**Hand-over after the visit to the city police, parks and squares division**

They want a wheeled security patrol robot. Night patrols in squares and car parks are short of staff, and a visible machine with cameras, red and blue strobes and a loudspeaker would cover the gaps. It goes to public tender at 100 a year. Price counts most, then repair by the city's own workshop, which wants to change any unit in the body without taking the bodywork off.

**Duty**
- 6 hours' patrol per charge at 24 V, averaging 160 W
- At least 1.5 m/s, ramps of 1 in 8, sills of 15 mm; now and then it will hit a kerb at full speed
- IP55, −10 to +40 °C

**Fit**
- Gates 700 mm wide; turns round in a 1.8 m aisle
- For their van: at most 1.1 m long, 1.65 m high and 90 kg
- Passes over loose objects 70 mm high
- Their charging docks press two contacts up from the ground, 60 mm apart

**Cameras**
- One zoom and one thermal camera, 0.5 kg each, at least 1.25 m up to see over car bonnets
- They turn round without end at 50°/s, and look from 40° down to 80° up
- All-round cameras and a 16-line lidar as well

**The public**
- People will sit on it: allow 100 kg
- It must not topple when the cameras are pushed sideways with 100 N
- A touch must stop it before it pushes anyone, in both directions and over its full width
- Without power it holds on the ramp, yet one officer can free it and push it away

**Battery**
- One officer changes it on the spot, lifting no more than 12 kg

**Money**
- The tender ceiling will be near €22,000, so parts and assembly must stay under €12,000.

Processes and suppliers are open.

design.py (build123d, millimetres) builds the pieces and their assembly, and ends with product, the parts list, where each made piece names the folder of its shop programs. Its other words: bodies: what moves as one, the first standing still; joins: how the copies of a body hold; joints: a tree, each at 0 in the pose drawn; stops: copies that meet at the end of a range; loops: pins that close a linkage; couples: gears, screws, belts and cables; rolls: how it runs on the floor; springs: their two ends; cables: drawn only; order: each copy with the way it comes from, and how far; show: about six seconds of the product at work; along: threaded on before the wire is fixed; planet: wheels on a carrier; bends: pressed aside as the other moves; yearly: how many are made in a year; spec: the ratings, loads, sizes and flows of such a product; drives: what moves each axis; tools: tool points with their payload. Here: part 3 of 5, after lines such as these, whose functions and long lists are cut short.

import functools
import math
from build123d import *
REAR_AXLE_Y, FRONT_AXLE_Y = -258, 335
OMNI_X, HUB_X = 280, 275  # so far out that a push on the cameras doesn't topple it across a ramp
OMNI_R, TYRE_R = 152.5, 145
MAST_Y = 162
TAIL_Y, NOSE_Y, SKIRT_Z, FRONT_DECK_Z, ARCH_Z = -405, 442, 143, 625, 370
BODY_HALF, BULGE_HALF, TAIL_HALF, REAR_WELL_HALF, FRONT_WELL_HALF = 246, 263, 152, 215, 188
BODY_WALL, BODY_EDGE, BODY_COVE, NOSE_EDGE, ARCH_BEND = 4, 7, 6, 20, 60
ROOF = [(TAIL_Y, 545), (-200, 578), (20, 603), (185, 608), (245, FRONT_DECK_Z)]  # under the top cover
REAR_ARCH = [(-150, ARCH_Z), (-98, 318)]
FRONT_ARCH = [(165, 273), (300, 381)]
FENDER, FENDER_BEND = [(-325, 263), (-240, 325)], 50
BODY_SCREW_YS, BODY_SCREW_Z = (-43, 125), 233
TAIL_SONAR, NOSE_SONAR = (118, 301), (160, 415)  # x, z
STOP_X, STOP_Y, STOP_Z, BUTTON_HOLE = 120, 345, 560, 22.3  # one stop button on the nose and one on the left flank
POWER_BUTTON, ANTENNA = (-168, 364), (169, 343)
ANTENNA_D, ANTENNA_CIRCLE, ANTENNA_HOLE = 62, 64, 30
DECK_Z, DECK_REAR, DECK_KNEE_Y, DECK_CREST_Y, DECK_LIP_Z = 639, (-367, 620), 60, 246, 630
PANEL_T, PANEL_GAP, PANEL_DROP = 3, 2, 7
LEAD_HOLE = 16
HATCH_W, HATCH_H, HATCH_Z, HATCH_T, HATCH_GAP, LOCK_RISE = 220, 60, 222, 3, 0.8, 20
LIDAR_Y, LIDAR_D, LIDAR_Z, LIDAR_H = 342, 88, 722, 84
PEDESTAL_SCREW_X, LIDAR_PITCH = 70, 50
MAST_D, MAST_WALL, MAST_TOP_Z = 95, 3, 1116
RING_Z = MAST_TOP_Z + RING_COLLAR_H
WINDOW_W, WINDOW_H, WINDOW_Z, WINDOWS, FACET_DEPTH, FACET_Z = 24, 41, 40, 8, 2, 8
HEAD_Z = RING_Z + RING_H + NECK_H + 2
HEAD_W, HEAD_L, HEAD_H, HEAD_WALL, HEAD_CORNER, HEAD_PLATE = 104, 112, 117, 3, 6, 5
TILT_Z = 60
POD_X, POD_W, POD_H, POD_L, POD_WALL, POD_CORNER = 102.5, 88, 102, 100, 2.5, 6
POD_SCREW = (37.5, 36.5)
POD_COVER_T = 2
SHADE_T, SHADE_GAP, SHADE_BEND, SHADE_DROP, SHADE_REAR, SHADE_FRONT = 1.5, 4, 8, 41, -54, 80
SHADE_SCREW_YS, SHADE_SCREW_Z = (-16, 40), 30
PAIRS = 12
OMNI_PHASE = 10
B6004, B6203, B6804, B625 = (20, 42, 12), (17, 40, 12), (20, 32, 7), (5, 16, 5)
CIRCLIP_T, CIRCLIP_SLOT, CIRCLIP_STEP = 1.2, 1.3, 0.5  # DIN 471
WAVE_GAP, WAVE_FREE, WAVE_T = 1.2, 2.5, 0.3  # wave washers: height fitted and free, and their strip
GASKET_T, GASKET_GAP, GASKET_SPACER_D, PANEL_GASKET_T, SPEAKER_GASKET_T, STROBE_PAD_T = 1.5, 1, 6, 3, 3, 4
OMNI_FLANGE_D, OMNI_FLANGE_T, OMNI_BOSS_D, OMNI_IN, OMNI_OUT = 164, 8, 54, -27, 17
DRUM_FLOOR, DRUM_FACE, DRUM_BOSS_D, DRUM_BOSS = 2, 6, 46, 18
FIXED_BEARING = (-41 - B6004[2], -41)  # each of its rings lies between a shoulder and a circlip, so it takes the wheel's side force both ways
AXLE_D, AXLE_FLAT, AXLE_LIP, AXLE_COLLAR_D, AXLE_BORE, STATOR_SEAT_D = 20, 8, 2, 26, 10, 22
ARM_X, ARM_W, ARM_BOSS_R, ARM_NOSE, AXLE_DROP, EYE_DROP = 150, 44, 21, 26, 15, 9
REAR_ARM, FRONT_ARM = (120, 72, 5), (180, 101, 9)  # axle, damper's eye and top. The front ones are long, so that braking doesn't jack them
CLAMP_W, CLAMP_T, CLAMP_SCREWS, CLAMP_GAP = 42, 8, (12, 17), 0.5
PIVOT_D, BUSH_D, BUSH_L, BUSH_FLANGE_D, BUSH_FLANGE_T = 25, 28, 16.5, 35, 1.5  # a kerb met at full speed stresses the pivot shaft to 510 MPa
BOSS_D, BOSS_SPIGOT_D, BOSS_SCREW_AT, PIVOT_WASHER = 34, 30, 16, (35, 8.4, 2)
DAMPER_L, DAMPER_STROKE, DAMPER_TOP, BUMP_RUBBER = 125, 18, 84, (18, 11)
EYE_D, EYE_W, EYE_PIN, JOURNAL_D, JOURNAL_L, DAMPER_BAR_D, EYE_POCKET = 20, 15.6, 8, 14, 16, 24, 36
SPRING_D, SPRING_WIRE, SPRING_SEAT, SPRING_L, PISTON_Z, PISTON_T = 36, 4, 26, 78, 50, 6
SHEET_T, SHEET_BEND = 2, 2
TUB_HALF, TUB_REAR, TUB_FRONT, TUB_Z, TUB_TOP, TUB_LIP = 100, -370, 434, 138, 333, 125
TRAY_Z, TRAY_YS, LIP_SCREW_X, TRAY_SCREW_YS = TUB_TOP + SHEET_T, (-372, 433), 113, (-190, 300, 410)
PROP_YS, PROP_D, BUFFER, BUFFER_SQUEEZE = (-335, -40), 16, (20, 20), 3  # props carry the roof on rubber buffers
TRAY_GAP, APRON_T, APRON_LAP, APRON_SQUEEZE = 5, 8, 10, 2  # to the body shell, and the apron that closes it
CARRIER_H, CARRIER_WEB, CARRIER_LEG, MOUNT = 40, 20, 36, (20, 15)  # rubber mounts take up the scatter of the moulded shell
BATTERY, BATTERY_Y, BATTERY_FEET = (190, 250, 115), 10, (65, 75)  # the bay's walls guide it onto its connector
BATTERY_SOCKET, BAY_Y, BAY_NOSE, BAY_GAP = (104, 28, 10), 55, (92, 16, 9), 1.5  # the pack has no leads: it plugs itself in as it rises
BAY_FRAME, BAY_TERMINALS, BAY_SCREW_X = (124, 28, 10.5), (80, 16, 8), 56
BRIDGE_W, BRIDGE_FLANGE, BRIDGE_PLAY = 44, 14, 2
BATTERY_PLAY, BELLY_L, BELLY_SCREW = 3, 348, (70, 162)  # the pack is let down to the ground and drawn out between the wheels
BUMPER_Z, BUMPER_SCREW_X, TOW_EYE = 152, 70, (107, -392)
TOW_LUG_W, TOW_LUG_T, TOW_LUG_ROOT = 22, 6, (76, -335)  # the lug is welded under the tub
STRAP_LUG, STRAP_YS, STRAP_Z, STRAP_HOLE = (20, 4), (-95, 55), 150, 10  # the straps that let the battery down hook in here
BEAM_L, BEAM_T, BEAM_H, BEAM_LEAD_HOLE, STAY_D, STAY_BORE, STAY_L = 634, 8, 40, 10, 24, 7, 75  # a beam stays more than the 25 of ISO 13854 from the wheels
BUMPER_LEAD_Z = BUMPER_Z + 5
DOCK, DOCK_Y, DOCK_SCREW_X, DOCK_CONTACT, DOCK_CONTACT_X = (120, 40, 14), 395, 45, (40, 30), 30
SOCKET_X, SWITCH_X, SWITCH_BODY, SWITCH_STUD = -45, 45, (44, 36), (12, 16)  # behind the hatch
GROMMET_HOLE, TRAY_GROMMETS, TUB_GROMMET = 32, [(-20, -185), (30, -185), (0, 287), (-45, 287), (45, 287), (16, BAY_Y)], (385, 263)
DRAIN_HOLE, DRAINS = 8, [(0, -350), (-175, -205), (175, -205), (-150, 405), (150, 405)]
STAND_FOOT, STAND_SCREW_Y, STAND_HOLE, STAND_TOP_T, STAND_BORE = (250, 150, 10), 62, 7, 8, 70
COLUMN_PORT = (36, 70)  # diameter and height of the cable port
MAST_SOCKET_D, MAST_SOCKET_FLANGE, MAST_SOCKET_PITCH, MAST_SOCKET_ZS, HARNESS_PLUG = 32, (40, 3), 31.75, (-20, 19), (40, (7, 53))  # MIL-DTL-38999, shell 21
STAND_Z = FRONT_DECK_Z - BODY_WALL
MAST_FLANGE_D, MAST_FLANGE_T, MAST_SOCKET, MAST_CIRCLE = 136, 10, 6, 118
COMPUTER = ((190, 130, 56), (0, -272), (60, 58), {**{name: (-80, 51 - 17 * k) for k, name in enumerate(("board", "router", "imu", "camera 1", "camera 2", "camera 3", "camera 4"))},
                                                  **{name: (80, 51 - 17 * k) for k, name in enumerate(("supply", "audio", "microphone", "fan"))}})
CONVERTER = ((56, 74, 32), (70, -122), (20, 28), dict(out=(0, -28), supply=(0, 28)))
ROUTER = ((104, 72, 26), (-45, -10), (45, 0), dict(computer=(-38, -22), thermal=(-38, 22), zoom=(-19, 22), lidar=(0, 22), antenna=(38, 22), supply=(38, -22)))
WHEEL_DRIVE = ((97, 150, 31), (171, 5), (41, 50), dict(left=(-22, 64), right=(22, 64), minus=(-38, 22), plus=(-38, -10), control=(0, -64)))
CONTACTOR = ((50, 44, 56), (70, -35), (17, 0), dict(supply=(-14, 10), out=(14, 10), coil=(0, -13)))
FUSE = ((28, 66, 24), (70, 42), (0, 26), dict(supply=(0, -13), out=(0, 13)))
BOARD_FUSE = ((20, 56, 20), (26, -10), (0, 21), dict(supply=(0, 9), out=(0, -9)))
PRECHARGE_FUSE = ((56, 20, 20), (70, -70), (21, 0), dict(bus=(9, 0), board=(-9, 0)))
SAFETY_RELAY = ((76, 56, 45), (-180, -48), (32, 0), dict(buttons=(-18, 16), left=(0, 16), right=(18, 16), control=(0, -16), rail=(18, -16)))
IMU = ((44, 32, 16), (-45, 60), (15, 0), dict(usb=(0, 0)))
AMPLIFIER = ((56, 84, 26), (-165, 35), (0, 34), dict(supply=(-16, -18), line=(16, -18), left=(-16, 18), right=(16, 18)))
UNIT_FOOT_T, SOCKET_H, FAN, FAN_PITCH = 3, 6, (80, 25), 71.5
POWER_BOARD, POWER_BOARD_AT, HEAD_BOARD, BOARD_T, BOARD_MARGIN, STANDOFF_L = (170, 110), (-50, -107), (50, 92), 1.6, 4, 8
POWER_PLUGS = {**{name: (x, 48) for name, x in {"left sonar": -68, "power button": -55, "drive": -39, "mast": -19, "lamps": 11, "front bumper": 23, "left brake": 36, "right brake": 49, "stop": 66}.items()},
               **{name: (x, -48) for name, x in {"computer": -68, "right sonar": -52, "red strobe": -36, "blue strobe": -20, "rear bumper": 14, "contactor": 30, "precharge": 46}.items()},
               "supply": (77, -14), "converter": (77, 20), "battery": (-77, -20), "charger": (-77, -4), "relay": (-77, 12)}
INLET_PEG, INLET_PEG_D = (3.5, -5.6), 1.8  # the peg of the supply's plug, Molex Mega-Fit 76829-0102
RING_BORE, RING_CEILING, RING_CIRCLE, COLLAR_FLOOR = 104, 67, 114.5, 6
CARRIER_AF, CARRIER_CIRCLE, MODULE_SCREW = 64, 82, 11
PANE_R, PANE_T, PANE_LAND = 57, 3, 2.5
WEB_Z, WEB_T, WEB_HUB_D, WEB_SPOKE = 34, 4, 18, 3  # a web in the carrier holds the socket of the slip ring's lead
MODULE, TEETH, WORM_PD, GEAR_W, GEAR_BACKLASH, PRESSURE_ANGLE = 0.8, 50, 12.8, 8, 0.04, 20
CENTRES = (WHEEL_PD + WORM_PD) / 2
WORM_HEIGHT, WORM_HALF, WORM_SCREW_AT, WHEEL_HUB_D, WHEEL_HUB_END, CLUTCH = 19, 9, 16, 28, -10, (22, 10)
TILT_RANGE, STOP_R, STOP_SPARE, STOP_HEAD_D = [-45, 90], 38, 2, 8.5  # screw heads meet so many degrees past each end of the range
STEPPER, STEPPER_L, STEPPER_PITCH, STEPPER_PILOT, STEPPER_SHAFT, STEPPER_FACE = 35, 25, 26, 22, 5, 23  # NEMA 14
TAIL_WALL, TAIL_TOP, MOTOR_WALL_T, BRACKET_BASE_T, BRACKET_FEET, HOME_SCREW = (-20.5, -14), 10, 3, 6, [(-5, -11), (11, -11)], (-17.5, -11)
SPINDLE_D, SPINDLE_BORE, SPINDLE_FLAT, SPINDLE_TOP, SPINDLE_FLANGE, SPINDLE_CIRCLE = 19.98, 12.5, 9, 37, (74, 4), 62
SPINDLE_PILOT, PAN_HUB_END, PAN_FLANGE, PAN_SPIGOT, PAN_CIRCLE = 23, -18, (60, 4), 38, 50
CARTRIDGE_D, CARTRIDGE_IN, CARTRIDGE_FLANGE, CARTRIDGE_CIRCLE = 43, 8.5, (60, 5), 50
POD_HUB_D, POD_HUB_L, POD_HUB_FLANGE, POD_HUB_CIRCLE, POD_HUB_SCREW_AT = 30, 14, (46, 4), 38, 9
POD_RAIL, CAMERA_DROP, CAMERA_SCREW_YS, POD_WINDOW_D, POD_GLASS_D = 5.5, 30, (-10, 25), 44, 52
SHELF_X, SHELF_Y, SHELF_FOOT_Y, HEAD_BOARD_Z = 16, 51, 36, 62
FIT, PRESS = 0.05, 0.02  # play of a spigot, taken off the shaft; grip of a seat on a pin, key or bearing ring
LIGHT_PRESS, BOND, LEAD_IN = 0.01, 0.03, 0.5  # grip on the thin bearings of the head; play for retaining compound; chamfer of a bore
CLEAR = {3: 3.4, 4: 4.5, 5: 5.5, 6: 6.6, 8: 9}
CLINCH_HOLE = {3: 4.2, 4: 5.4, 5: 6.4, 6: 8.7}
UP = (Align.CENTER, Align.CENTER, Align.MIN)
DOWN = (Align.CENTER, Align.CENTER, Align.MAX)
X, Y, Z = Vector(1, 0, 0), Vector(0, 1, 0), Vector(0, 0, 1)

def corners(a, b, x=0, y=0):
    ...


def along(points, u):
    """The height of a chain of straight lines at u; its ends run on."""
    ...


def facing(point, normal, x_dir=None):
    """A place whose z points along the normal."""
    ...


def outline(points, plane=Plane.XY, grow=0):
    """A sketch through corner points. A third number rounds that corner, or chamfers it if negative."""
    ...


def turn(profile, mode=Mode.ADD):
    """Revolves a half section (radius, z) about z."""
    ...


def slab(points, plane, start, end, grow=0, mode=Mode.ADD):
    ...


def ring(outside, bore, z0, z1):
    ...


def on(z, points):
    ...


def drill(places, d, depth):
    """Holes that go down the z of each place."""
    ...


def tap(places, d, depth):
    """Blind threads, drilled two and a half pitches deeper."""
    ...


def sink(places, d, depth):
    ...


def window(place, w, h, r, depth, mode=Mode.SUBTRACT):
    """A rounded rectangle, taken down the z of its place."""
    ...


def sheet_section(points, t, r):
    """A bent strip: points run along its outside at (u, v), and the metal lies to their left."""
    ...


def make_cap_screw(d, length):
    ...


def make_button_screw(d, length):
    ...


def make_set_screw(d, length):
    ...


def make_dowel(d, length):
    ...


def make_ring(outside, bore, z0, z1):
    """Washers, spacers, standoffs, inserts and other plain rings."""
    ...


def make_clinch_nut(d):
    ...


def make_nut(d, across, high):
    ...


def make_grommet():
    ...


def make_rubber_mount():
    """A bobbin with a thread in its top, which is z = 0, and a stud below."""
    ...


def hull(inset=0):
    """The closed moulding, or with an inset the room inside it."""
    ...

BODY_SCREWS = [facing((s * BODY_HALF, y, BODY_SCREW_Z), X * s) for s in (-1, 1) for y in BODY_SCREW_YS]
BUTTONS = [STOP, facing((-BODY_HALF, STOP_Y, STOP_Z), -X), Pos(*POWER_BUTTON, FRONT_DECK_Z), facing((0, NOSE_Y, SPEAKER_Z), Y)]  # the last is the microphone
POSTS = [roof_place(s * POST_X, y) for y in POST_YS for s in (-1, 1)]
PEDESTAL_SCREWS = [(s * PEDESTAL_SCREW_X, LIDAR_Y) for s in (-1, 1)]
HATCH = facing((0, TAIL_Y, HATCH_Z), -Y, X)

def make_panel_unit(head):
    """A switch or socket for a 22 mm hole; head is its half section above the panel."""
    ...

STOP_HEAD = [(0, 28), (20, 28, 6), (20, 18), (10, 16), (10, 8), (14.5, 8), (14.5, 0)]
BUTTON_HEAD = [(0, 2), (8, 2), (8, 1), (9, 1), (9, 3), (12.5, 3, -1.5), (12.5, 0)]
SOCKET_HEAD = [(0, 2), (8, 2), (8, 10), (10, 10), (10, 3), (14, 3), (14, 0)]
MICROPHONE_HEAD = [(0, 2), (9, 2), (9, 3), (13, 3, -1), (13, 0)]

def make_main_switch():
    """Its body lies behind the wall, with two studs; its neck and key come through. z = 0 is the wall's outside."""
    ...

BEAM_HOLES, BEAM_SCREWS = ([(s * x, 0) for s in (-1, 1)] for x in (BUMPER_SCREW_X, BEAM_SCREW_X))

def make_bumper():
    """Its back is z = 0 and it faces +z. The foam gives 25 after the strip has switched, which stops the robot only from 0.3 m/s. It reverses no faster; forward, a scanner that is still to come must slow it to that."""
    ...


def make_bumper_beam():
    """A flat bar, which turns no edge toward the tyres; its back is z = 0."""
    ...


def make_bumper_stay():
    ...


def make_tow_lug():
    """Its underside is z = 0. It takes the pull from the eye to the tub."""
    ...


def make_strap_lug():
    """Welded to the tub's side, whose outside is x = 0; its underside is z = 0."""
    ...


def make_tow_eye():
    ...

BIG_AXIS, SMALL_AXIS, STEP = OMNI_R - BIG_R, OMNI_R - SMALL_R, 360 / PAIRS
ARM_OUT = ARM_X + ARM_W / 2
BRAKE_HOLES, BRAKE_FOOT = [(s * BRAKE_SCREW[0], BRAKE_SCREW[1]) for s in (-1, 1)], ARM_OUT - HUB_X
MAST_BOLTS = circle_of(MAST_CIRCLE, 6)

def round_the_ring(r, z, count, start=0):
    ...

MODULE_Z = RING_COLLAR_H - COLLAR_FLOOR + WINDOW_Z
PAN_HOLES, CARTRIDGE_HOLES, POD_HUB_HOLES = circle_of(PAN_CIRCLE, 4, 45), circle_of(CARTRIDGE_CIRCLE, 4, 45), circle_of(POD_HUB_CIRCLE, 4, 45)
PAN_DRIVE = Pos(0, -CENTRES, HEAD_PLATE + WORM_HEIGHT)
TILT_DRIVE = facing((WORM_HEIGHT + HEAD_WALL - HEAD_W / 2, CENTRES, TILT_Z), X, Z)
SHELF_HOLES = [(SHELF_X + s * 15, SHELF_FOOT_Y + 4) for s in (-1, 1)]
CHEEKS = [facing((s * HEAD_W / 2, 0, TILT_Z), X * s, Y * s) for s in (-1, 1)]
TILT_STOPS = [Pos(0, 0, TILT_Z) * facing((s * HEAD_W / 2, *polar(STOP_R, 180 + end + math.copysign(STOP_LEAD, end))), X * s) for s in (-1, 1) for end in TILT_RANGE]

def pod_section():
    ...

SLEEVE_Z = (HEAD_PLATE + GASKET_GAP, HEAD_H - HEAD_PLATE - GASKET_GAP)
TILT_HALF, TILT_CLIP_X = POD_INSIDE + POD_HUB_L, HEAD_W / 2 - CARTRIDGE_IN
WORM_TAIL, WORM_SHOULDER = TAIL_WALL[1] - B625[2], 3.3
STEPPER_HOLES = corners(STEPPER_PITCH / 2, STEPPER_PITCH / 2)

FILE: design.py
MOTOR_SCREWS = [(x, y) for x, y in STEPPER_HOLES if y > 0]
WORM_AXIS = facing((0, 0, 0), X, Y)
TIP_RELIEF = facing((CARTRIDGE_HOLES[2][0], CENTRES + CARTRIDGE_HOLES[2][1], -WORM_HEIGHT), -Z)  # clears the tip of a cartridge's screw


def make_worm_bracket():
    """The worm lies on x, the motor at +x and the wheel at +y."""
    half, wall, (tail0, tail1) = STEPPER / 2, STEPPER_FACE - MOTOR_WALL_T, TAIL_WALL
    plan = [(tail0, -half), (STEPPER_FACE, -half), (STEPPER_FACE, half), (wall, half), (wall, 4, 5.5), (tail1 + 8, 4, 5.5), (tail1, TAIL_TOP), (tail0, TAIL_TOP)]
    side = [(tail0, -WORM_HEIGHT), (STEPPER_FACE, -WORM_HEIGHT), (STEPPER_FACE, half), (wall, half), (wall, BRACKET_BASE_T - WORM_HEIGHT), (tail1, BRACKET_BASE_T - WORM_HEIGHT), (tail1, TAIL_TOP), (tail0, TAIL_TOP)]
    with BuildPart() as bracket:
        slab(plan, Plane.XY, -WORM_HEIGHT, half)
        slab(side, Plane.XZ, -half, half, mode=Mode.INTERSECT)
        drill([WORM_AXIS * Pos(0, 0, STEPPER_FACE)], STEPPER_PILOT + FIT, MOTOR_WALL_T)
        drill([WORM_AXIS * Pos(x, y, STEPPER_FACE) for x, y in MOTOR_SCREWS], CLEAR[3], MOTOR_WALL_T)
        drill([WORM_AXIS * Pos(0, 0, tail1)], B625[1] + BOND, B625[2])
        drill([WORM_AXIS * Pos(0, 0, tail1)], B625[1] - 3, tail1 - tail0)
        drill(on(BRACKET_BASE_T - WORM_HEIGHT, BRACKET_FEET), 3, BRACKET_BASE_T)
        tap([Pos(*HOME_SCREW, TAIL_TOP)], 3, 6)
        drill([TIP_RELIEF], 6, 1)
    return bracket.part


def make_stepper():
    """Its face is z = 0 and its shaft points to -z."""
    half = STEPPER / 2
    with BuildPart() as motor:
        slab([(half, half, -4), (-half, half, -4), (-half, -half, -4), (half, -half, -4)], Plane.XY, 0, STEPPER_L)
        Cylinder(STEPPER_PILOT / 2, 2, align=DOWN)
        drill([Pos(0, 0, 10)], STEPPER_SHAFT + 0.2, 12)
        drill([Pos(x, y) * Rot(180, 0, 0) for x, y in STEPPER_HOLES], 3, 4.5)
    return motor.part


def make_stepper_shaft():
    with BuildPart() as shaft:
        turn([(0, -15), (STEPPER_SHAFT / 2 - 0.01, -15, -0.3), (STEPPER_SHAFT / 2 - 0.01, 9.8), (0, 9.8)])
        window(Pos(STEPPER_SHAFT - 0.5, 0, -3), STEPPER_SHAFT, 10, 0.1, 12)
    return shaft.part


def make_home_switch():
    with BuildPart() as switch:
        window(Pos(-0.3, 17.5, 4), 5.4, 43, 1, 4, Mode.ADD)
        drill([Pos(0, 0, 4)], 3.2, 4)
    return switch.part

def make_slip_ring():
    with BuildPart() as capsule:
        turn([(0, -19), (SPINDLE_BORE / 2 - 0.05, -19), (SPINDLE_BORE / 2 - 0.05, 0), (9.5, 0), (9.5, 1.5), (3.1, 1.5), (3.1, -1), (4.6, -1), (4.6, -14), (0, -14)])
    return capsule.part


def make_slip_ring_rotor():
    with BuildPart() as rotor:
        turn([(0, -13.9), (4.5, -13.9), (4.5, -1.1), (3, -1.1), (3, 2.5), (0, 2.5)])
    return rotor.part


def board_holes(size):
    """At the corners, and halfway along a long board."""
    x, y = size[0] / 2 - BOARD_MARGIN, size[1] / 2 - BOARD_MARGIN
    return corners(x, y) + [(0, -y), (0, y)] * (size[0] > 150)


HEAD_BOARD_SEAT = facing((SHELF_X, SHELF_Y, HEAD_BOARD_Z), -Y, X)


def make_board_shelf():
    with BuildPart() as shelf:
        section = sheet_section([(SHELF_FOOT_Y - 1, HEAD_PLATE), (SHELF_Y, HEAD_PLATE), (SHELF_Y, HEAD_BOARD_Z + HEAD_BOARD[1] / 2 + 2)], SHEET_T, SHEET_BEND)
        slab(section, Plane.YZ, SHELF_X - HEAD_BOARD[0] / 2 - 1.5, SHELF_X + HEAD_BOARD[0] / 2 + 1.5)
        drill([HEAD_BOARD_SEAT * Pos(x, y, SHEET_T) for x, y in board_holes(HEAD_BOARD)], CLINCH_HOLE[3], SHEET_T)
        drill(on(HEAD_PLATE + SHEET_T, SHELF_HOLES), CLEAR[3], SHEET_T)
    return shelf.part


def make_board(size):
    with BuildPart() as board:
        window(Pos(0, 0, BOARD_T), *size, 2, BOARD_T, Mode.ADD)
        drill(on(BOARD_T, board_holes(size)), 3.2, BOARD_T)
    return board.part


def make_head_board():
    return make_board(HEAD_BOARD)


def make_power_board():
    with BuildPart() as board:
        add(make_board(POWER_BOARD))
        drill([Pos(*POWER_PLUGS["supply"], BOARD_T) * Pos(*INLET_PEG)], INLET_PEG_D, BOARD_T)
    return board.part


# A pod is built about its own middle, with the robot's axes; s is 1 on the right and -1 on the left
def shade_screws(s):
    return [*(facing((s * POD_W / 2, y, SHADE_SCREW_Z), X * s) for y in SHADE_SCREW_YS), *(Pos(-s * POD_W / 4, y, POD_H / 2) for y in SHADE_SCREW_YS)]


def pod_hub_place(s):
    return facing((s * (POD_WALL - POD_W / 2), 0, 0), X * s, -Y)


def pod_stop_place(s):
    return facing((-s * POD_W / 2, -STOP_R, 0), X * -s)


POD_ENDS = [facing((0, s * POD_L / 2, 0), Y * s, X) for s in (-1, 1)]
CAMERA_FEET = [facing((0, y, -POD_H / 2), -Z) for y in CAMERA_SCREW_YS]


def make_right_pod():
    hub = pod_hub_place(1) * Pos(0, 0, -POD_WALL) * Rot(180, 0, 0)
    with BuildPart() as pod:
        extrude(POD_ENDS[1] * pod_section(), -POD_L)
        tap([end * Pos(*p) for end in POD_ENDS for p in corners(*POD_SCREW)], 3, 9)
        drill([pod_stop_place(1)], CLEAR[5], POD_WALL)
        drill([hub], POD_HUB_D - 2, POD_WALL)
        sink([*(hub * Pos(*p) for p in POD_HUB_HOLES), *CAMERA_FEET], 3, POD_WALL)
        drill(shade_screws(1), 3, POD_RAIL)
    return pod.part


def make_left_pod():
    with BuildPart() as pod:
        add(mirror(make_right_pod(), Plane.YZ, mode=Mode.PRIVATE))
    return pod.part


def make_pod_hub():
    bore, (flange, thick), spigot = B6804[0] / 2, POD_HUB_FLANGE, (POD_HUB_D - 2 - FIT) / 2
    with BuildPart() as hub:
        turn([(bore, -POD_WALL, -0.5), (spigot, -POD_WALL, -0.5), (spigot, 0), (flange / 2, 0, -0.3), (flange / 2, thick, -0.3), (POD_HUB_D / 2, thick), (POD_HUB_D / 2, POD_HUB_L, -0.5), (bore, POD_HUB_L, -0.5)])
        drill(on(thick, POD_HUB_HOLES), 3, thick)
        drill([facing((POD_HUB_D / 2, 0, POD_HUB_SCREW_AT), X)], 4, 7)
    return hub.part


def pod_plate(t, hole=CLEAR[3]):
    window(Pos(0, 0, t), POD_W, POD_H, POD_CORNER, t, Mode.ADD)
    drill(on(t, corners(*POD_SCREW)), hole, t)


def make_pod_rear_cover():
    with BuildPart() as cover:
        pod_plate(POD_COVER_T)
    return cover.part


def make_pod_front_cover():
    with BuildPart() as cover:
        pod_plate(POD_COVER_T)
        drill([Pos(0, 0, POD_COVER_T)], POD_WINDOW_D, POD_COVER_T)
    return cover.part


def make_pod_gasket():
    with BuildPart() as gasket:
        pod_plate(GASKET_T, GASKET_SPACER_D + 0.2)
        window(Pos(0, 0, GASKET_T), 2 * POD_SCREW[0] - 13, POD_H - 10, 4, GASKET_T)
    return gasket.part


def make_pod_window():
    with BuildPart() as pane:
        Cylinder(POD_GLASS_D / 2, 2, align=DOWN)
    return pane.part


def make_right_shade():
    side, top = POD_W / 2 + SHADE_GAP + SHADE_T, POD_H / 2 + SHADE_GAP + SHADE_T
    with BuildPart() as shade:
        slab(sheet_section([(side, top - SHADE_DROP), (side, top), (2 - POD_W / 2, top)], SHADE_T, SHADE_BEND), Plane.XZ, -SHADE_FRONT, -SHADE_REAR)
        fillet(shade.edges().filter_by(Axis.X).group_by(Axis.Z)[0], 5)
        fillet(shade.edges().filter_by(Axis.Z).group_by(Axis.X)[0], 5)
        drill([place * Pos(0, 0, SHADE_GAP + SHADE_T) for place in shade_screws(1)], CLEAR[3], SHADE_T)
    return shade.part


def make_left_shade():
    with BuildPart() as shade:
        add(mirror(make_right_shade(), Plane.YZ, mode=Mode.PRIVATE))
    return shade.part


def make_camera_mount():
    """A solid block, bedded in thermal paste, that leads the camera's heat into the pod's wall."""
    high = POD_H / 2 - POD_WALL - CAMERA_DROP
    with BuildPart() as mount:
        window(Pos(0, sum(CAMERA_SCREW_YS) / 2, high), 36, 50, 5, high, Mode.ADD)
        drill(on(high, [(0, y) for y in CAMERA_SCREW_YS]), CLEAR[3], high)
    return mount.part


def make_pod_camera(wide, rear, lens_d):
    """Looks along +y."""
    with BuildPart() as camera:
        window(facing((0, 32, 0), Y, X), wide, 2 * CAMERA_DROP, 3, 32 - rear, Mode.ADD)
        with Locations(facing((0, 32, 0), Y)):
            Cylinder(lens_d / 2, 14, align=UP)
        drill([facing((0, y, -CAMERA_DROP), -Z) for y in CAMERA_SCREW_YS], 3, 6)
    return camera.part


# ---------------------------------------------------------------- suspension: an arm's pivot is x, and it points along +y
ARM_UNDER = -AXLE_DROP - AXLE_FLAT + CLAMP_GAP
AXLES = [(-1, REAR_AXLE_Y, OMNI_R, REAR_ARM), (1, FRONT_AXLE_Y, TYRE_R, FRONT_ARM)]  # the way the arm points, y, z, its sizes
PIVOTS = [(y - way * arm[0], z + AXLE_DROP) for way, y, z, arm in AXLES]
DAMPER_TOPS = [(y + way * arm[1], z - EYE_DROP + DAMPER_L) for (way, _, _, arm), (y, z) in zip(AXLES, PIVOTS)]
PIVOT_HALF, DAMPER_BAR_HALF = ARM_OUT + BUSH_FLANGE_T + 0.3, ARM_X + JOURNAL_L / 2


def arm_swing(sizes, stroke):
    """By how many degrees an arm rises when its damper shortens by the stroke."""
    eye, top = math.hypot(sizes[1], EYE_DROP), math.hypot(sizes[1], DAMPER_L - EYE_DROP)
    angle = lambda long: math.degrees(math.acos((eye ** 2 + top ** 2 - long ** 2) / (2 * eye * top)))
    return round(angle(DAMPER_L) - angle(DAMPER_L - stroke), 2)


def clamp_holes(sizes):
    return on(ARM_UNDER, corners(*CLAMP_SCREWS, 0, sizes[0]))


def arm_brake_holes(s):
    return [facing((s * ARM_W / 2, FRONT_ARM[0] + u, v - AXLE_DROP), X * s) for u, v in BRAKE_HOLES]


def make_swing_arm(sizes=REAR_ARM):
    axle, eye, top = sizes
    end = axle + ARM_NOSE
    with BuildPart() as arm:
        slab([(-ARM_BOSS_R, ARM_UNDER, 19), (end, ARM_UNDER), (end, top, 10), (45, top, 30), (12, ARM_BOSS_R, 19), (-ARM_BOSS_R, ARM_BOSS_R, 19)], Plane.YZ, -ARM_W / 2, ARM_W / 2)
        drill([facing((ARM_W / 2, 0, 0), X)], BUSH_D, ARM_W)
        drill([facing((ARM_W / 2, axle, -AXLE_DROP), X)], AXLE_D, ARM_W)
        drill([facing((ARM_W / 2, eye, -EYE_DROP), X)], EYE_PIN - PRESS, ARM_W)
        window(Pos(0, eye, ARM_BOSS_R), JOURNAL_L + 0.4, EYE_POCKET, 5.5, ARM_BOSS_R - ARM_UNDER)
        tap([place * Rot(180, 0, 0) for place in clamp_holes(sizes)], 6, 15.5)
    return arm.part


def make_front_swing_arm():
    """Tapped for the brake on both sides, so that one piece serves left and right."""
    with BuildPart() as arm:
        add(make_swing_arm(FRONT_ARM))
        tap([*arm_brake_holes(-1), *arm_brake_holes(1)], 6, 12)
    return arm.part


def make_axle_clamp():
    with BuildPart() as clamp:
        window(Pos(0, 0, CLAMP_T), CLAMP_W, 2 * ARM_NOSE, 4, CLAMP_T, Mode.ADD)
        drill(on(CLAMP_T, corners(*CLAMP_SCREWS)), CLEAR[6], CLAMP_T)
    return clamp.part


def make_bush():
    with BuildPart() as bush:
        ring(BUSH_FLANGE_D, PIVOT_D + 0.04, 0, BUSH_FLANGE_T)
        ring(BUSH_D, PIVOT_D + 0.04, BUSH_FLANGE_T - BUSH_L, 0)
    return bush.part


def cross_bar(d, half, thread, depth):
    with BuildPart() as bar:
        turn([(0, -half), (d / 2, -half, -0.5), (d / 2, half, -0.5), (0, half)])
        tap([Pos(0, 0, half), Pos(0, 0, -half) * Rot(180, 0, 0)], thread, depth)
    return bar.part


def make_pivot_shaft():
    """Of heat-treated bar, with no weld on it: it slides through the frame's bosses, and can be changed."""
    return cross_bar(PIVOT_D - FIT, PIVOT_HALF, 8, 17)


def make_damper_bar():
    """A damper's top eye runs on the journal at each end."""
    half = [(0, DAMPER_BAR_HALF), (JOURNAL_D / 2, DAMPER_BAR_HALF, -0.5), (JOURNAL_D / 2, DAMPER_BAR_HALF - JOURNAL_L), (DAMPER_BAR_D / 2, DAMPER_BAR_HALF - JOURNAL_L, -0.5)]
    with BuildPart() as bar:
        turn([*half, *[(p[0], -p[1], *p[2:]) for p in half[::-1]]])
        tap([Pos(0, 0, DAMPER_BAR_HALF), Pos(0, 0, -DAMPER_BAR_HALF) * Rot(180, 0, 0)], 6, 11)
    return bar.part


BOSS_L = ARM_X - ARM_W / 2 - BUSH_FLANGE_T - TUB_HALF - 0.2
BOSS_SCREW = facing((BOSS_D / 2, 0, BOSS_SCREW_AT), X)


def make_pivot_boss():
    """Welded to the tub's side, whose outside is z = 0. It carries the pivot shaft right up to the arm."""
    with BuildPart() as boss:
        turn([(PIVOT_D / 2, -SHEET_T, -LEAD_IN), (BOSS_SPIGOT_D / 2, -SHEET_T, -0.3), (BOSS_SPIGOT_D / 2, 0), (BOSS_D / 2, 0), (BOSS_D / 2, BOSS_L, -0.5), (PIVOT_D / 2, BOSS_L, -LEAD_IN)])
        drill([BOSS_SCREW], 5, BOSS_D / 2)
    return boss.part


def damper_eye(z, pin):
    with Locations((0, 0, z)):
        Cylinder(EYE_D / 2, EYE_W, rotation=(0, 90, 0))
        Cylinder(pin / 2 + 0.03, EYE_W, rotation=(0, 90, 0), mode=Mode.SUBTRACT)


def make_damper_body():
    low, high, seat = PISTON_Z - DAMPER_STROKE / 2, PISTON_Z + PISTON_T + DAMPER_STROKE / 2, SPRING_D / 2 + 1
    with BuildPart() as body:
        turn([(0, 6), (7, 6), (7, SPRING_SEAT - 4), (seat, SPRING_SEAT - 4), (seat, SPRING_SEAT), (13.5, SPRING_SEAT), (13.5, SPRING_SEAT + 4), (11, SPRING_SEAT + 4), (11, DAMPER_TOP), (4.05, DAMPER_TOP),
              (4.05, high), (8.5, high), (8.5, low), (0, low)])
        damper_eye(0, EYE_PIN)
    return body.part


def make_damper_rod():
    top, seat = SPRING_SEAT + SPRING_L, SPRING_D / 2 + 1
    with BuildPart() as rod:
        turn([(0, PISTON_Z), (8.45, PISTON_Z), (8.45, PISTON_Z + PISTON_T), (4, PISTON_Z + PISTON_T), (4, top - 4), (13.5, top - 4), (13.5, top), (seat, top), (seat, top + 4), (7, top + 4),
              (7, DAMPER_L - 6), (0, DAMPER_L - 6)])
        damper_eye(DAMPER_L, JOURNAL_D)
    return rod.part


def make_bump_rubber():
    """Meets the damper's body over the last 4 of its stroke."""
    top = SPRING_SEAT + SPRING_L - 4
    return make_ring(BUMP_RUBBER[0], 8, top - BUMP_RUBBER[1], top)


# ---------------------------------------------------------------- frame, in the robot's coordinates
LIP_SCREWS = [(s * LIP_SCREW_X, y) for s in (-1, 1) for y in TRAY_SCREW_YS + PROP_YS]
TRAY_SCREWS, PROPS = ([(s * LIP_SCREW_X, y) for y in ys for s in (-1, 1)] for ys in (TRAY_SCREW_YS, PROP_YS))
STAND_SCREWS = corners(LIP_SCREW_X, STAND_SCREW_Y, 0, MAST_Y)
BATTERY_SCREWS, BELLY_SCREWS = corners(*BATTERY_FEET, 0, BATTERY_Y), corners(*BELLY_SCREW, 0, BATTERY_Y)
TUB_ENDS = [facing((0, TUB_REAR, 0), -Y, X), facing((0, TUB_FRONT, 0), Y, -X)]
BUMPER_SCREWS = [end * Pos(s * BUMPER_SCREW_X, BUMPER_Z) for end in TUB_ENDS for s in (-1, 1)]
SERVICE_UNITS = [TUB_ENDS[0] * Pos(x, HATCH_Z) for x in (SOCKET_X, SWITCH_X)]
WALL_GROMMETS = [facing((s * (TUB_HALF - SHEET_T), *TUB_GROMMET), X * s) for s in (-1, 1)]
HOLD_DOWNS = [facing((TUB_HALF, y, BODY_SCREW_Z), X) for y in BODY_SCREW_YS]  # they hold a side on the router; the feet of the body carriers then cover them
DOCK_SCREWS = [(s * DOCK_SCREW_X, DOCK_Y) for s in (-1, 1)]


BAY_YS = [BATTERY_Y + s * (BATTERY[1] / 2 + BATTERY_PLAY) for s in (-1, 1)]


def tub_end(section, end, drain_y):
    """An end of the tub with its share of the floor, welded between the two sides. The battery's bay lies between the two."""
    t = SHEET_T
    slab(sheet_section(section, t, SHEET_BEND), Plane.YZ, t - TUB_HALF, TUB_HALF - t)
    drill(on(TUB_Z + t, BELLY_SCREWS), CLINCH_HOLE[6], t)
    drill([Pos(0, drain_y, TUB_Z + t)], 6, t)
    drill([end * Pos(0, BUMPER_LEAD_Z)], LEAD_HOLE, t)
    drill(BUMPER_SCREWS, CLEAR[6], t)


def make_rear_tub_floor():
    with BuildPart() as floor:
        tub_end([(TUB_REAR, TUB_TOP), (TUB_REAR, TUB_Z), (BAY_YS[0], TUB_Z)], TUB_ENDS[0], TUB_REAR + 40)
        drill(SERVICE_UNITS, BUTTON_HOLE, SHEET_T)
    return floor.part


def make_front_tub_floor():
    with BuildPart() as floor:
        tub_end([(BAY_YS[1], TUB_Z), (TUB_FRONT, TUB_Z), (TUB_FRONT, TUB_TOP)], TUB_ENDS[1], PIVOTS[1][0] + 40)
        drill(on(TUB_Z + SHEET_T, DOCK_SCREWS), CLEAR[5], SHEET_T)
        drill([Pos(0, DOCK_Y, TUB_Z + SHEET_T)], LEAD_HOLE, SHEET_T)
    return floor.part


def make_right_tub_side():
    t = SHEET_T
    with BuildPart() as side:
        slab(sheet_section([(TUB_HALF, TUB_Z), (TUB_HALF, TUB_TOP - t), (TUB_LIP, TUB_TOP - t)], t, SHEET_BEND), Plane.XZ, -TUB_FRONT, -TUB_REAR)
        drill([facing((TUB_HALF, *p), X) for p in PIVOTS], BOSS_SPIGOT_D + 0.3, t)
        drill([facing((TUB_HALF, *p), X) for p in DAMPER_TOPS], DAMPER_BAR_D + 0.3, t)
        drill([facing((TUB_HALF, *TUB_GROMMET), X)], GROMMET_HOLE, t)
        drill(HOLD_DOWNS, CLEAR[6], t)
        drill(on(TUB_TOP, LIP_SCREWS), CLINCH_HOLE[5], t)
        drill(on(TUB_TOP, STAND_SCREWS), CLINCH_HOLE[6], t)
    return side.part


def make_left_tub_side():
    with BuildPart() as side:
        add(mirror(make_right_tub_side(), Plane.YZ, mode=Mode.PRIVATE))
    return side.part


CARRIER_END = BODY_HALF - BODY_WALL - MOUNT[1]


def make_body_carrier():
    """Stands on edge, welded to the tub's side; a rubber mount for the shell is screwed to it along x."""
    tip = CARRIER_LEG - CARRIER_WEB
    with BuildPart() as carrier:
        slab(sheet_section([(TUB_HALF, tip), (TUB_HALF, -CARRIER_WEB), (CARRIER_END, -CARRIER_WEB), (CARRIER_END, tip)], SHEET_T, SHEET_BEND), Plane.XY, -CARRIER_H / 2, CARRIER_H / 2)
        drill([facing((CARRIER_END, 0, 0), X)], CLINCH_HOLE[5], SHEET_T)
    return carrier.part


BAY_SCREWS = [(s * BAY_SCREW_X, 0) for s in (-1, 1)]
BRIDGE_Z = TUB_Z + BATTERY[2] + BATTERY_SOCKET[2] + BAY_GAP + BAY_FRAME[2]


def make_connector_bridge():
    """A channel welded across the bay, over the battery; its underside is z = 0."""
    half, t = BRIDGE_W / 2, SHEET_T
    with BuildPart() as bridge:
        slab(sheet_section([(-half, BRIDGE_FLANGE), (-half, 0), (half, 0), (half, BRIDGE_FLANGE)], t, SHEET_BEND), Plane.YZ, t - TUB_HALF, TUB_HALF - t)
        window(Pos(0, 0, t), BAY_TERMINALS[0] + 2 * BRIDGE_PLAY, BAY_TERMINALS[1] + 2 * BRIDGE_PLAY, 3, t)
        drill(on(t, BAY_SCREWS), CLEAR[4], t)
    return bridge.part


def make_belly_plate():
    """It carries the battery and comes off with it. Its top is z = 0."""
    with BuildPart() as plate:
        window(Pos(), 2 * TUB_HALF, BELLY_L, 8, SHEET_T, Mode.ADD)
        drill(on(0, [*corners(*BATTERY_FEET), *corners(*BELLY_SCREW)]), CLEAR[6] + 0.4, SHEET_T)
    return plate.part


def prop_length(y):
    return round(along(ROOF, y) - BODY_WALL - TRAY_Z - BUFFER[1] + BUFFER_SQUEEZE)


def make_prop(y):
    return cross_bar(PROP_D, prop_length(y) / 2, 5, 11)


def feet(unit):
    _, (x, y), pitch, _ = unit
    return sorted(set(corners(*pitch, x, y)))


UNITS = [COMPUTER, CONVERTER, ROUTER, WHEEL_DRIVE, CONTACTOR, FUSE, BOARD_FUSE, PRECHARGE_FUSE, SAFETY_RELAY, IMU, AMPLIFIER]
UNIT_SCREWS = [p for unit in UNITS for p in feet(unit)]
POWER_BOARD_HOLES = [(POWER_BOARD_AT[0] + x, POWER_BOARD_AT[1] + y) for x, y in board_holes(POWER_BOARD)]


def tray_plan():
    gap = BODY_WALL + TRAY_GAP
    steps = [(TAIL_HALF - gap, TRAY_YS[0]), (TAIL_HALF - gap, FENDER[1][0] + gap), (REAR_WELL_HALF - gap, FENDER[1][0] + gap), (REAR_WELL_HALF - gap, REAR_ARCH[1][0] + gap),
             (BODY_HALF - gap - 6, REAR_ARCH[1][0] + gap), (BODY_HALF - gap - 6, FRONT_ARCH[0][0] - gap), (FRONT_WELL_HALF - gap, FRONT_ARCH[0][0] - gap), (FRONT_WELL_HALF - gap, TRAY_YS[1])]
    return [*steps, *((-x, y) for x, y in steps[::-1])]


APRON_Z = TRAY_Z + APRON_T / 2 - APRON_SQUEEZE


def make_splash_apron():
    """One side's half, bonded by its edge into the shell. It comes down on the tray's rim with the shell, and shuts spray and fingers out of the room above."""
    room = Pos(0, 0, -APRON_Z) * section(hull(BODY_WALL), Plane.XY.offset(APRON_Z))
    with BuildPart() as apron:
        with BuildSketch():
            add(room)
            offset(amount=0.5)
            add(outline(tray_plan(), grow=-APRON_LAP), mode=Mode.SUBTRACT)
            Rectangle(2 * BULGE_HALF, 3 * NOSE_Y, align=(Align.MIN, Align.CENTER), mode=Mode.INTERSECT)
            with Locations((TAIL_SONAR[0], TRAY_YS[0] - 6)):
                SlotOverall(10, 6, rotation=90, mode=Mode.SUBTRACT)  # for the leads of the tail's sensor
        extrude(amount=APRON_T / 2, both=True)
    return apron.part


def make_tray():
    """Its underside is z = 0. It closes the tub, keeps spray from the units on it and spreads their heat."""
    t = SHEET_T
    with BuildPart() as tray:
        slab([(x, y, 8) for x, y in tray_plan()], Plane.XY, 0, t)
        drill(on(t, LIP_SCREWS), CLEAR[6], t)
        drill(on(t, STAND_SCREWS), CLEAR[6] + 1, t)
        drill(on(t, UNIT_SCREWS), CLINCH_HOLE[4], t)
        drill(on(t, POWER_BOARD_HOLES), CLINCH_HOLE[3], t)
        drill(on(t, TRAY_GROMMETS), GROMMET_HOLE, t)
        drill(on(t, DRAINS), DRAIN_HOLE, t)
    return tray.part


# The mast's stand is welded from a foot, a column and a top that reaches under the lidar
COLUMN_Z = TRAY_Z + STAND_FOOT[2]
COLUMN_L = STAND_Z - STAND_TOP_T - COLUMN_Z
MAST_SOCKET_HOLES = corners(MAST_SOCKET_PITCH / 2, MAST_SOCKET_PITCH / 2)


def make_stand_foot():
    wide, long, thick = STAND_FOOT
    with BuildPart() as foot:
        window(Pos(0, 0, thick), wide, long, 8, thick, Mode.ADD)
        drill([Pos(0, 0, thick)], STAND_BORE, thick)
        drill(on(thick, corners(LIP_SCREW_X, STAND_SCREW_Y)), STAND_HOLE, thick)
    return foot.part


def make_stand_column():
    with BuildPart() as column:
        ring(MAST_D, MAST_D - 2 * MAST_WALL, 0, COLUMN_L)
        drill([facing((0, -MAST_D / 2, COLUMN_PORT[1]), -Y)], COLUMN_PORT[0], 15)
    return column.part


def make_port_liner():
    port, height = COLUMN_PORT
    with BuildPart() as liner:
        with Locations(facing((0, -MAST_D / 4, height), -Y)):
            Cylinder(port / 2 - 0.05, MAST_D / 2, align=UP)
            Cylinder(port / 2 - 1.5, MAST_D / 2, align=UP, mode=Mode.SUBTRACT)
        turn([(MAST_D / 2 - MAST_WALL - 1.5, 0), (MAST_D / 2 + 1.5, 0), (MAST_D / 2 + 1.5, COLUMN_L), (MAST_D / 2 - MAST_WALL - 1.5, COLUMN_L)], Mode.INTERSECT)
    return liner.part


def make_stand_top():
    r, reach, wing = MAST_FLANGE_D / 2 + 2, LIDAR_Y - MAST_Y, PEDESTAL_SCREW_X + 14
    with BuildPart() as top:
        slab([(-r, -r, r - 1), (r, -r, r - 1), (r, 30), (wing, reach - 20), (wing, reach + 28, 10), (-wing, reach + 28, 10), (-wing, reach - 20), (-r, 30)], Plane.XY, 0, STAND_TOP_T)
        drill([Pos(0, 0, STAND_TOP_T)], MAST_SOCKET_D + 1, STAND_TOP_T)
        drill(on(STAND_TOP_T, MAST_SOCKET_HOLES), 3, STAND_TOP_T)
        drill([Pos(0, reach, STAND_TOP_T)], ANTENNA_HOLE, STAND_TOP_T)
        window(Pos(0, 112, STAND_TOP_T), 100, 66, 15, STAND_TOP_T)
        drill(on(STAND_TOP_T, MAST_BOLTS), 6, STAND_TOP_T)
        drill(on(STAND_TOP_T, [(x, reach) for x, _ in PEDESTAL_SCREWS]), 5, STAND_TOP_T)
    return top.part


# ---------------------------------------------------------------- bought units
FAN_HOLES = corners(FAN_PITCH / 2, FAN_PITCH / 2)


def make_case(unit, fins=0, top_holes=()):
    """A unit that stands on z = 0, screwed down from above."""
    (wide, long, high), _, pitch, sockets = unit
    with BuildPart() as case:
        window(Pos(0, 0, high), wide, long, 3, high, Mode.ADD)
        if fins:
            with Locations((0, 0, high)), GridLocations(8, 0, fins, 1):
                Box(5, long, 16, mode=Mode.SUBTRACT)
        for x, y in sockets.values():
            window(Pos(x, y, high + SOCKET_H), 12, 10, 1, SOCKET_H + 8, Mode.ADD)
        drill(on(high, set(corners(*pitch))), 10, high - UNIT_FOOT_T)
        drill(on(high, set(corners(*pitch))), CLEAR[4], high)
        if top_holes:
            with Locations(*on(high, top_holes)):
                Cylinder(4.5, 9, align=DOWN)
            drill(on(high, top_holes), 4, 8)
    return case.part


def make_fan():
    size, high = FAN
    with BuildPart() as fan:
        window(Pos(0, 0, high), size, size, 4, high, Mode.ADD)
        drill([Pos(0, 0, high)], size - 4, high - 3)
        turn([(17, 0), (size / 2 - 2, 0), (size / 2 - 2, 3), (17, 3)], Mode.SUBTRACT)
        with PolarLocations(size / 4 + 6, 4, 45):
            Box(size / 2 - 8, 5, 3, align=UP)
        drill(on(high, FAN_HOLES), CLEAR[4], high)
    return fan.part


def make_fan_rotor():
    with BuildPart() as rotor:
        turn([(0, 3.2), (17, 3.2), (17, FAN[1] - 1, 2), (0, FAN[1] - 1)])
        with Locations((0, 0, 14)), PolarLocations(26, 7):
            Box(21, 20, 1.2, rotation=(40, 0, 0))
        Cylinder(FAN[0] / 2 - 3, FAN[1], align=UP, mode=Mode.INTERSECT)
    return rotor.part


def make_battery():
    wide, long, high = BATTERY
    with BuildPart() as battery:
        window(Pos(0, 0, high), wide, long, 8, high, Mode.ADD)
        fillet(battery.edges().group_by(Axis.Z)[-1], 4)
        mouth = Pos(0, BAY_Y - BATTERY_Y, high + BATTERY_SOCKET[2])
        window(mouth, *BATTERY_SOCKET[:2], 4, BATTERY_SOCKET[2], Mode.ADD)
        window(mouth, *BAY_NOSE[:2], 4, BAY_NOSE[2])
        drill([Pos(x, y) * Rot(180, 0, 0) for x, y in corners(*BATTERY_FEET)], 6, 12)
    return battery.part


def make_bay_connector():
    """Its frame hangs under z = 0. The insert floats in it by the pack's play, and the nose's lead-in finds the socket."""
    with BuildPart() as connector:
        window(Pos(0, 0, -BAY_FRAME[2]), *BAY_NOSE[:2], 4, BAY_NOSE[2], Mode.ADD)
        chamfer(connector.edges().group_by(Axis.Z)[0], BATTERY_PLAY)
        window(Pos(), *BAY_FRAME[:2], 3, BAY_FRAME[2], Mode.ADD)
        window(Pos(0, 0, BAY_TERMINALS[2]), *BAY_TERMINALS[:2], 2, BAY_TERMINALS[2], Mode.ADD)
        drill(on(0, BAY_SCREWS), 4, BAY_FRAME[2] - 1)
    return connector.part


def make_mast_socket():
    """Its flange lies on z = 0."""
    (wide, thick), (low, high) = MAST_SOCKET_FLANGE, MAST_SOCKET_ZS
    with BuildPart() as socket:
        turn([(0, low), (MAST_SOCKET_D / 2, low, -1), (MAST_SOCKET_D / 2, high, -1), (0, high)])
        window(Pos(0, 0, thick), wide, wide, 3, thick, Mode.ADD)
        drill(on(thick, MAST_SOCKET_HOLES), CLEAR[3], thick)
    return socket.part


def make_dock_block():
    wide, long, high = DOCK
    with BuildPart() as block:
        window(Pos(), wide, long, 5, high - 1, Mode.ADD)
        for s in (-1, 1):
            window(Pos(s * DOCK_CONTACT_X, 0, 2 - high), *DOCK_CONTACT, 3, 2)
        drill(on(0, [(s * DOCK_SCREW_X, 0) for s in (-1, 1)]), 5, 9)
    return block.part


def make_dock_contact():
    with BuildPart() as contact:
        window(Pos(0, 0, 2 - DOCK[2]), *DOCK_CONTACT, 3, 2, Mode.ADD)
    return contact.part


# ---------------------------------------------------------------- where the pieces stand
SIDES = (-1, 1)
FLIP = Rot(180, 0, 0)
ARMS = [Pos(s * ARM_X, *pivot) * Rot(0, 0, 90 - 90 * way) for (way, *_), pivot in zip(AXLES, PIVOTS) for s in SIDES]  # rear left, rear right, front left, front right
ARM_SIZES = [sizes for *_, sizes in AXLES for s in SIDES]
PIVOT_ENDS = [facing((s * PIVOT_HALF, *pivot), X * s) for pivot in PIVOTS for s in SIDES]
PIVOT_BOSSES = [facing((s * TUB_HALF, *pivot), X * s, -Z) for s in SIDES for pivot in PIVOTS]
DAMPER_ENDS = [facing((s * DAMPER_BAR_HALF, *top), X * s) for top in DAMPER_TOPS for s in SIDES]
DAMPERS = [arm * Pos(0, sizes[1], -EYE_DROP) for arm, sizes in zip(ARMS, ARM_SIZES)]
CLAMPS = [arm * Pos(0, sizes[0], -AXLE_DROP - AXLE_FLAT - CLAMP_T) for arm, sizes in zip(ARMS, ARM_SIZES)]
OMNI_AXLES = [facing((s * OMNI_X, REAR_AXLE_Y, OMNI_R), X * s, Y * s) for s in SIDES]
OMNIS = [axle * Rot(0, 0, OMNI_PHASE) for axle in OMNI_AXLES]

HUBS = [facing((s * HUB_X, FRONT_AXLE_Y, TYRE_R), X * s, Y * s) for s in SIDES]
BRACKETS = [wheel * Rot(0, 0, STEP * (k + 0.5)) for wheel in OMNIS for k in range(PAIRS)]
BIG_ROLLERS = [wheel * Rot(0, 0, STEP * k) * facing((BIG_AXIS, 0, 0), Y) for wheel in OMNIS for k in range(PAIRS)]
SMALL_ROLLERS = [bracket * facing((SMALL_AXIS, 0, 0), Y) for bracket in BRACKETS]
PANELS = [Plane.YZ.offset(s * (BULGE_HALF + PANEL_GAP + PANEL_T / 2) - PANEL_T / 2).location for s in SIDES]
PANEL_GASKETS = [Plane.YZ.offset(s * (BULGE_HALF + PANEL_GASKET_T / 2) - PANEL_GASKET_T / 2).location for s in SIDES]
LOCK = HATCH * Pos(0, LOCK_RISE)
ANTENNA_PLACE, BRIDGE, STAND_TOP = Pos(*ANTENNA, FRONT_DECK_Z + GASKET_GAP), Pos(0, BAY_Y, BRIDGE_Z), Pos(0, MAST_Y, STAND_Z)
PEDESTAL, LIDAR = Pos(0, LIDAR_Y, FRONT_DECK_Z), Pos(0, LIDAR_Y, LIDAR_Z)
FOOT_COLLAR = Pos(0, MAST_Y, DECK_Z + GASKET_GAP)
RING_COLLAR, RING, HEAD = Pos(0, MAST_Y, MAST_TOP_Z), Pos(0, MAST_Y, RING_Z), Pos(0, MAST_Y, HEAD_Z)
CARRIER = RING_COLLAR * Pos(0, 0, COLLAR_FLOOR)
RING_SOCKET = CARRIER * Pos(0, 0, WEB_Z)
MODULES = [CARRIER * place for place in round_the_ring(CARRIER_AF / 2, MODULE_Z, WINDOWS)]
PANES = [RING * place for place in round_the_ring(PANE_R, WINDOW_Z, WINDOWS)]
DRIVES = [HEAD * PAN_DRIVE, HEAD * TILT_DRIVE]
WORMS = [drive * WORM_AXIS for drive in DRIVES]
WORM_WHEELS = [HEAD * Pos(0, 0, HEAD_PLATE + WORM_HEIGHT) * Rot(0, 0, -90), HEAD * facing((TILT_DRIVE.position.X, 0, TILT_Z), X, Y)]
TILT_SHAFT = HEAD * facing((0, 0, TILT_Z), X, -Z)
CARTRIDGES = [HEAD * cheek for cheek in CHEEKS]
PODS = [HEAD * Pos(s * POD_X, 0, TILT_Z) for s in SIDES]
POD_HUBS = [pod * pod_hub_place(s) for pod, s in zip(PODS, SIDES)]
STOP_SCREWS = [*((HEAD * place, HEAD_WALL) for place in TILT_STOPS), *((pod * pod_stop_place(s), POD_WALL) for pod, s in zip(PODS, SIDES))]  # each with its wall
SHADE_SCREWS = [pod * place for pod, s in zip(PODS, SIDES) for place in shade_screws(s)]
POD_FACES = [pod * end for pod in PODS for end in POD_ENDS]
SLEEVE_FACES = [HEAD * Pos(0, 0, HEAD_PLATE), HEAD * Pos(0, 0, SLEEVE_Z[1])]
SQUEEZED = Pos(0, 0, (GASKET_GAP - GASKET_T) / 2)
BEAMS = [end * Pos(0, BUMPER_Z, STAY_L) for end in TUB_ENDS]
STRAP_LUGS = [Pos(s * TUB_HALF, y, STRAP_Z) * Rot(0, 0, 90 - 90 * s) for s in SIDES for y in STRAP_YS]
BODY_CARRIERS = [Pos(0, y, BODY_SCREW_Z) * Rot(0, 90 - 90 * s, 0) for s in SIDES for y in BODY_SCREW_YS]
FAN_PLACE = Pos(*COMPUTER[1], TRAY_Z + COMPUTER[0][2])
POWER_BOARD_PLACE = Pos(*POWER_BOARD_AT, TUB_TOP + STANDOFF_L)
HEAD_BOARD_PLACE = HEAD * HEAD_BOARD_SEAT * Pos(0, 0, STANDOFF_L)
BEARING_PLACES = {
    B6004: [*(axle * Pos(0, 0, z) for axle in OMNI_AXLES for z in (OMNI_IN, OMNI_OUT - B6004[2])), *(hub * Pos(0, 0, FIXED_BEARING[0]) for hub in HUBS)],
    B6203: [hub * Pos(0, 0, DRUM_FLOOR) for hub in HUBS],
    B6804: [HEAD * Pos(0, 0, PAN_HUB_END), HEAD * Pos(0, 0, HEAD_PLATE - B6804[2]), *(place * Pos(0, 0, -CARTRIDGE_IN) for place in CARTRIDGES)],
    B625: [worm * Pos(0, 0, WORM_TAIL) for worm in WORMS]}
CIRCLIPS = [*(axle * Pos(0, 0, OMNI_OUT) for axle in OMNI_AXLES), WORM_WHEELS[0] * Pos(0, 0, GEAR_W / 2), *(TILT_SHAFT * Pos(0, 0, z) for z in (-TILT_CLIP_X, TILT_CLIP_X - WAVE_GAP - CIRCLIP_T)),
            *(hub * Pos(0, 0, FIXED_BEARING[0] - CIRCLIP_T) for hub in HUBS)]


def put(piece, places, *within):
    """Copies of a piece at each of the places, or at each of the further places within each."""
    return [place * inner * piece for place in places for inner in within or [Pos()]]


def lift(z):
    return Pos(0, 0, z)


def on_tray(unit):
    return Pos(*unit[1], TRAY_Z)


if __name__ == "__main__":
    assembly = Compound(children=[
        make_rear_tub_floor(),  # Rear tub floor-1
        make_front_tub_floor(),  # Front tub floor-1
        make_left_tub_side(),  # Left tub side-1
        make_right_tub_side(),  # Right tub side-1
        *put(make_body_carrier(), BODY_CARRIERS),  # Body carrier
        BRIDGE * make_connector_bridge(),  # Connector bridge-1
        lift(TUB_Z - TOW_LUG_T) * make_tow_lug(),  # Tow lug-1
        *put(make_strap_lug(), STRAP_LUGS),  # Strap lug
        *put(make_pivot_boss(), PIVOT_BOSSES),  # Pivot boss
        *put(make_pivot_shaft(), [facing((0, *p), X) for p in PIVOTS]),  # Pivot shaft
        *put(make_set_screw(5, 6), PIVOT_BOSSES, BOSS_SCREW * lift(6 + (PIVOT_D - FIT - BOSS_D) / 2)),  # Pivot set screw
        *put(make_damper_bar(), [facing((0, *p), X) for p in DAMPER_TOPS]),  # Damper bar
        *put(make_clinch_nut(5), [*on(TUB_TOP - SHEET_T, LIP_SCREWS), *(p * lift(-BODY_WALL - MOUNT[1] - SHEET_T) for p in BODY_SCREWS)], FLIP),  # Clinch nut M5
        *put(make_rubber_mount(), [*(p * lift(-BODY_WALL) for p in BODY_SCREWS), *(p * FLIP for p in POSTS)]),  # Rubber mount
        *put(make_clinch_nut(6), [*(p * FLIP for p in on(TUB_TOP - SHEET_T, STAND_SCREWS)), *on(TUB_Z + SHEET_T, sorted(BELLY_SCREWS, key=lambda p: p[1]))]),  # Clinch nut M6
        *put(make_grommet(), [*WALL_GROMMETS, *on(TUB_TOP, TRAY_GROMMETS)]),  # Grommet
        SERVICE_UNITS[0] * make_panel_unit(SOCKET_HEAD),  # Charging socket-1
        SERVICE_UNITS[1] * make_main_switch(),  # Main switch-1
        *put(make_panel_unit(STOP_HEAD), BUTTONS[:2]),  # Stop button
        BUTTONS[2] * make_panel_unit(BUTTON_HEAD),  # Power button-1
        BUTTONS[3] * make_panel_unit(MICROPHONE_HEAD),  # Microphone-1
        *put(make_nut(22, 26, 4), [SERVICE_UNITS[0] * lift(-SHEET_T) * FLIP, SERVICE_UNITS[1], *(p * lift(-BODY_WALL) * FLIP for p in BUTTONS)]),  # Panel nut
        *put(make_bumper_stay(), BUMPER_SCREWS),  # Bumper stay
        *put(make_bumper_beam(), BEAMS),  # Bumper beam
        *put(make_bumper(), BEAMS, lift(BEAM_T)),  # Bumper
        *put(make_cap_screw(6, 18), BEAMS, *(p * FLIP for p in on(0, BEAM_SCREWS))),  # Beam screw
        *put(make_cap_screw(6, 95), BUMPER_SCREWS, lift(-SHEET_T) * FLIP),  # Stay screw
        Pos(*TOW_EYE, TUB_Z - TOW_LUG_T) * FLIP * make_tow_eye(),  # Tow eye-1
        Pos(*TOW_EYE, TUB_Z) * make_nut(6, 10, 5.2),  # Tow nut-1
        Pos(0, DOCK_Y, TUB_Z) * make_dock_block(),  # Dock block-1
        *put(make_dock_contact(), [Pos(s * DOCK_CONTACT_X, DOCK_Y, TUB_Z) for s in SIDES]),  # Dock contact
        *put(make_cap_screw(5, 10), on(TUB_Z + SHEET_T, DOCK_SCREWS)),  # Dock screw
        BRIDGE * make_bay_connector(),  # Bay connector-1
        *put(make_button_screw(4, 10), [BRIDGE], *on(SHEET_T, BAY_SCREWS)),  # Bay screw
        Pos(0, BATTERY_Y, TUB_Z) * make_belly_plate(),  # Belly plate-1
        Pos(0, BATTERY_Y, TUB_Z) * make_battery(),  # Battery-1
        *put(make_button_screw(6, 10), on(TUB_Z - SHEET_T, BATTERY_SCREWS), FLIP),  # Battery screw
        *put(make_button_screw(6, 10), on(TUB_Z - SHEET_T, BELLY_SCREWS), FLIP),  # Belly screw

        *put(make_swing_arm(), ARMS[:2]),  # Swing arm
        *put(make_front_swing_arm(), ARMS[2:]),  # Front swing arm
        *put(make_bush(), ARMS, *(facing((s * ARM_W / 2, 0, 0), X * s) for s in SIDES)),  # Pivot bush
        *put(make_ring(*PIVOT_WASHER[:2], 0, PIVOT_WASHER[2]), PIVOT_ENDS),  # Pivot washer
        *put(make_button_screw(8, 16), PIVOT_ENDS, lift(PIVOT_WASHER[2])),  # Pivot screw
        *put(make_damper_body(), DAMPERS),  # Damper body
        *put(make_damper_rod(), DAMPERS),  # Damper rod
        *put(make_bump_rubber(), DAMPERS),  # Bump rubber
        *put(make_ring(SPRING_D, SPRING_D - 2 * SPRING_WIRE, 0, SPRING_L), DAMPERS, lift(SPRING_SEAT)),  # Coil spring
        *put(make_dowel(EYE_PIN, 40), DAMPERS, facing((-20, 0, 0), X)),  # Damper pin
        *put(make_ring(18, 6.4, 0, 1.6), DAMPER_ENDS),  # Damper washer
        *put(make_button_screw(6, 10), DAMPER_ENDS, lift(1.6)),  # Damper screw
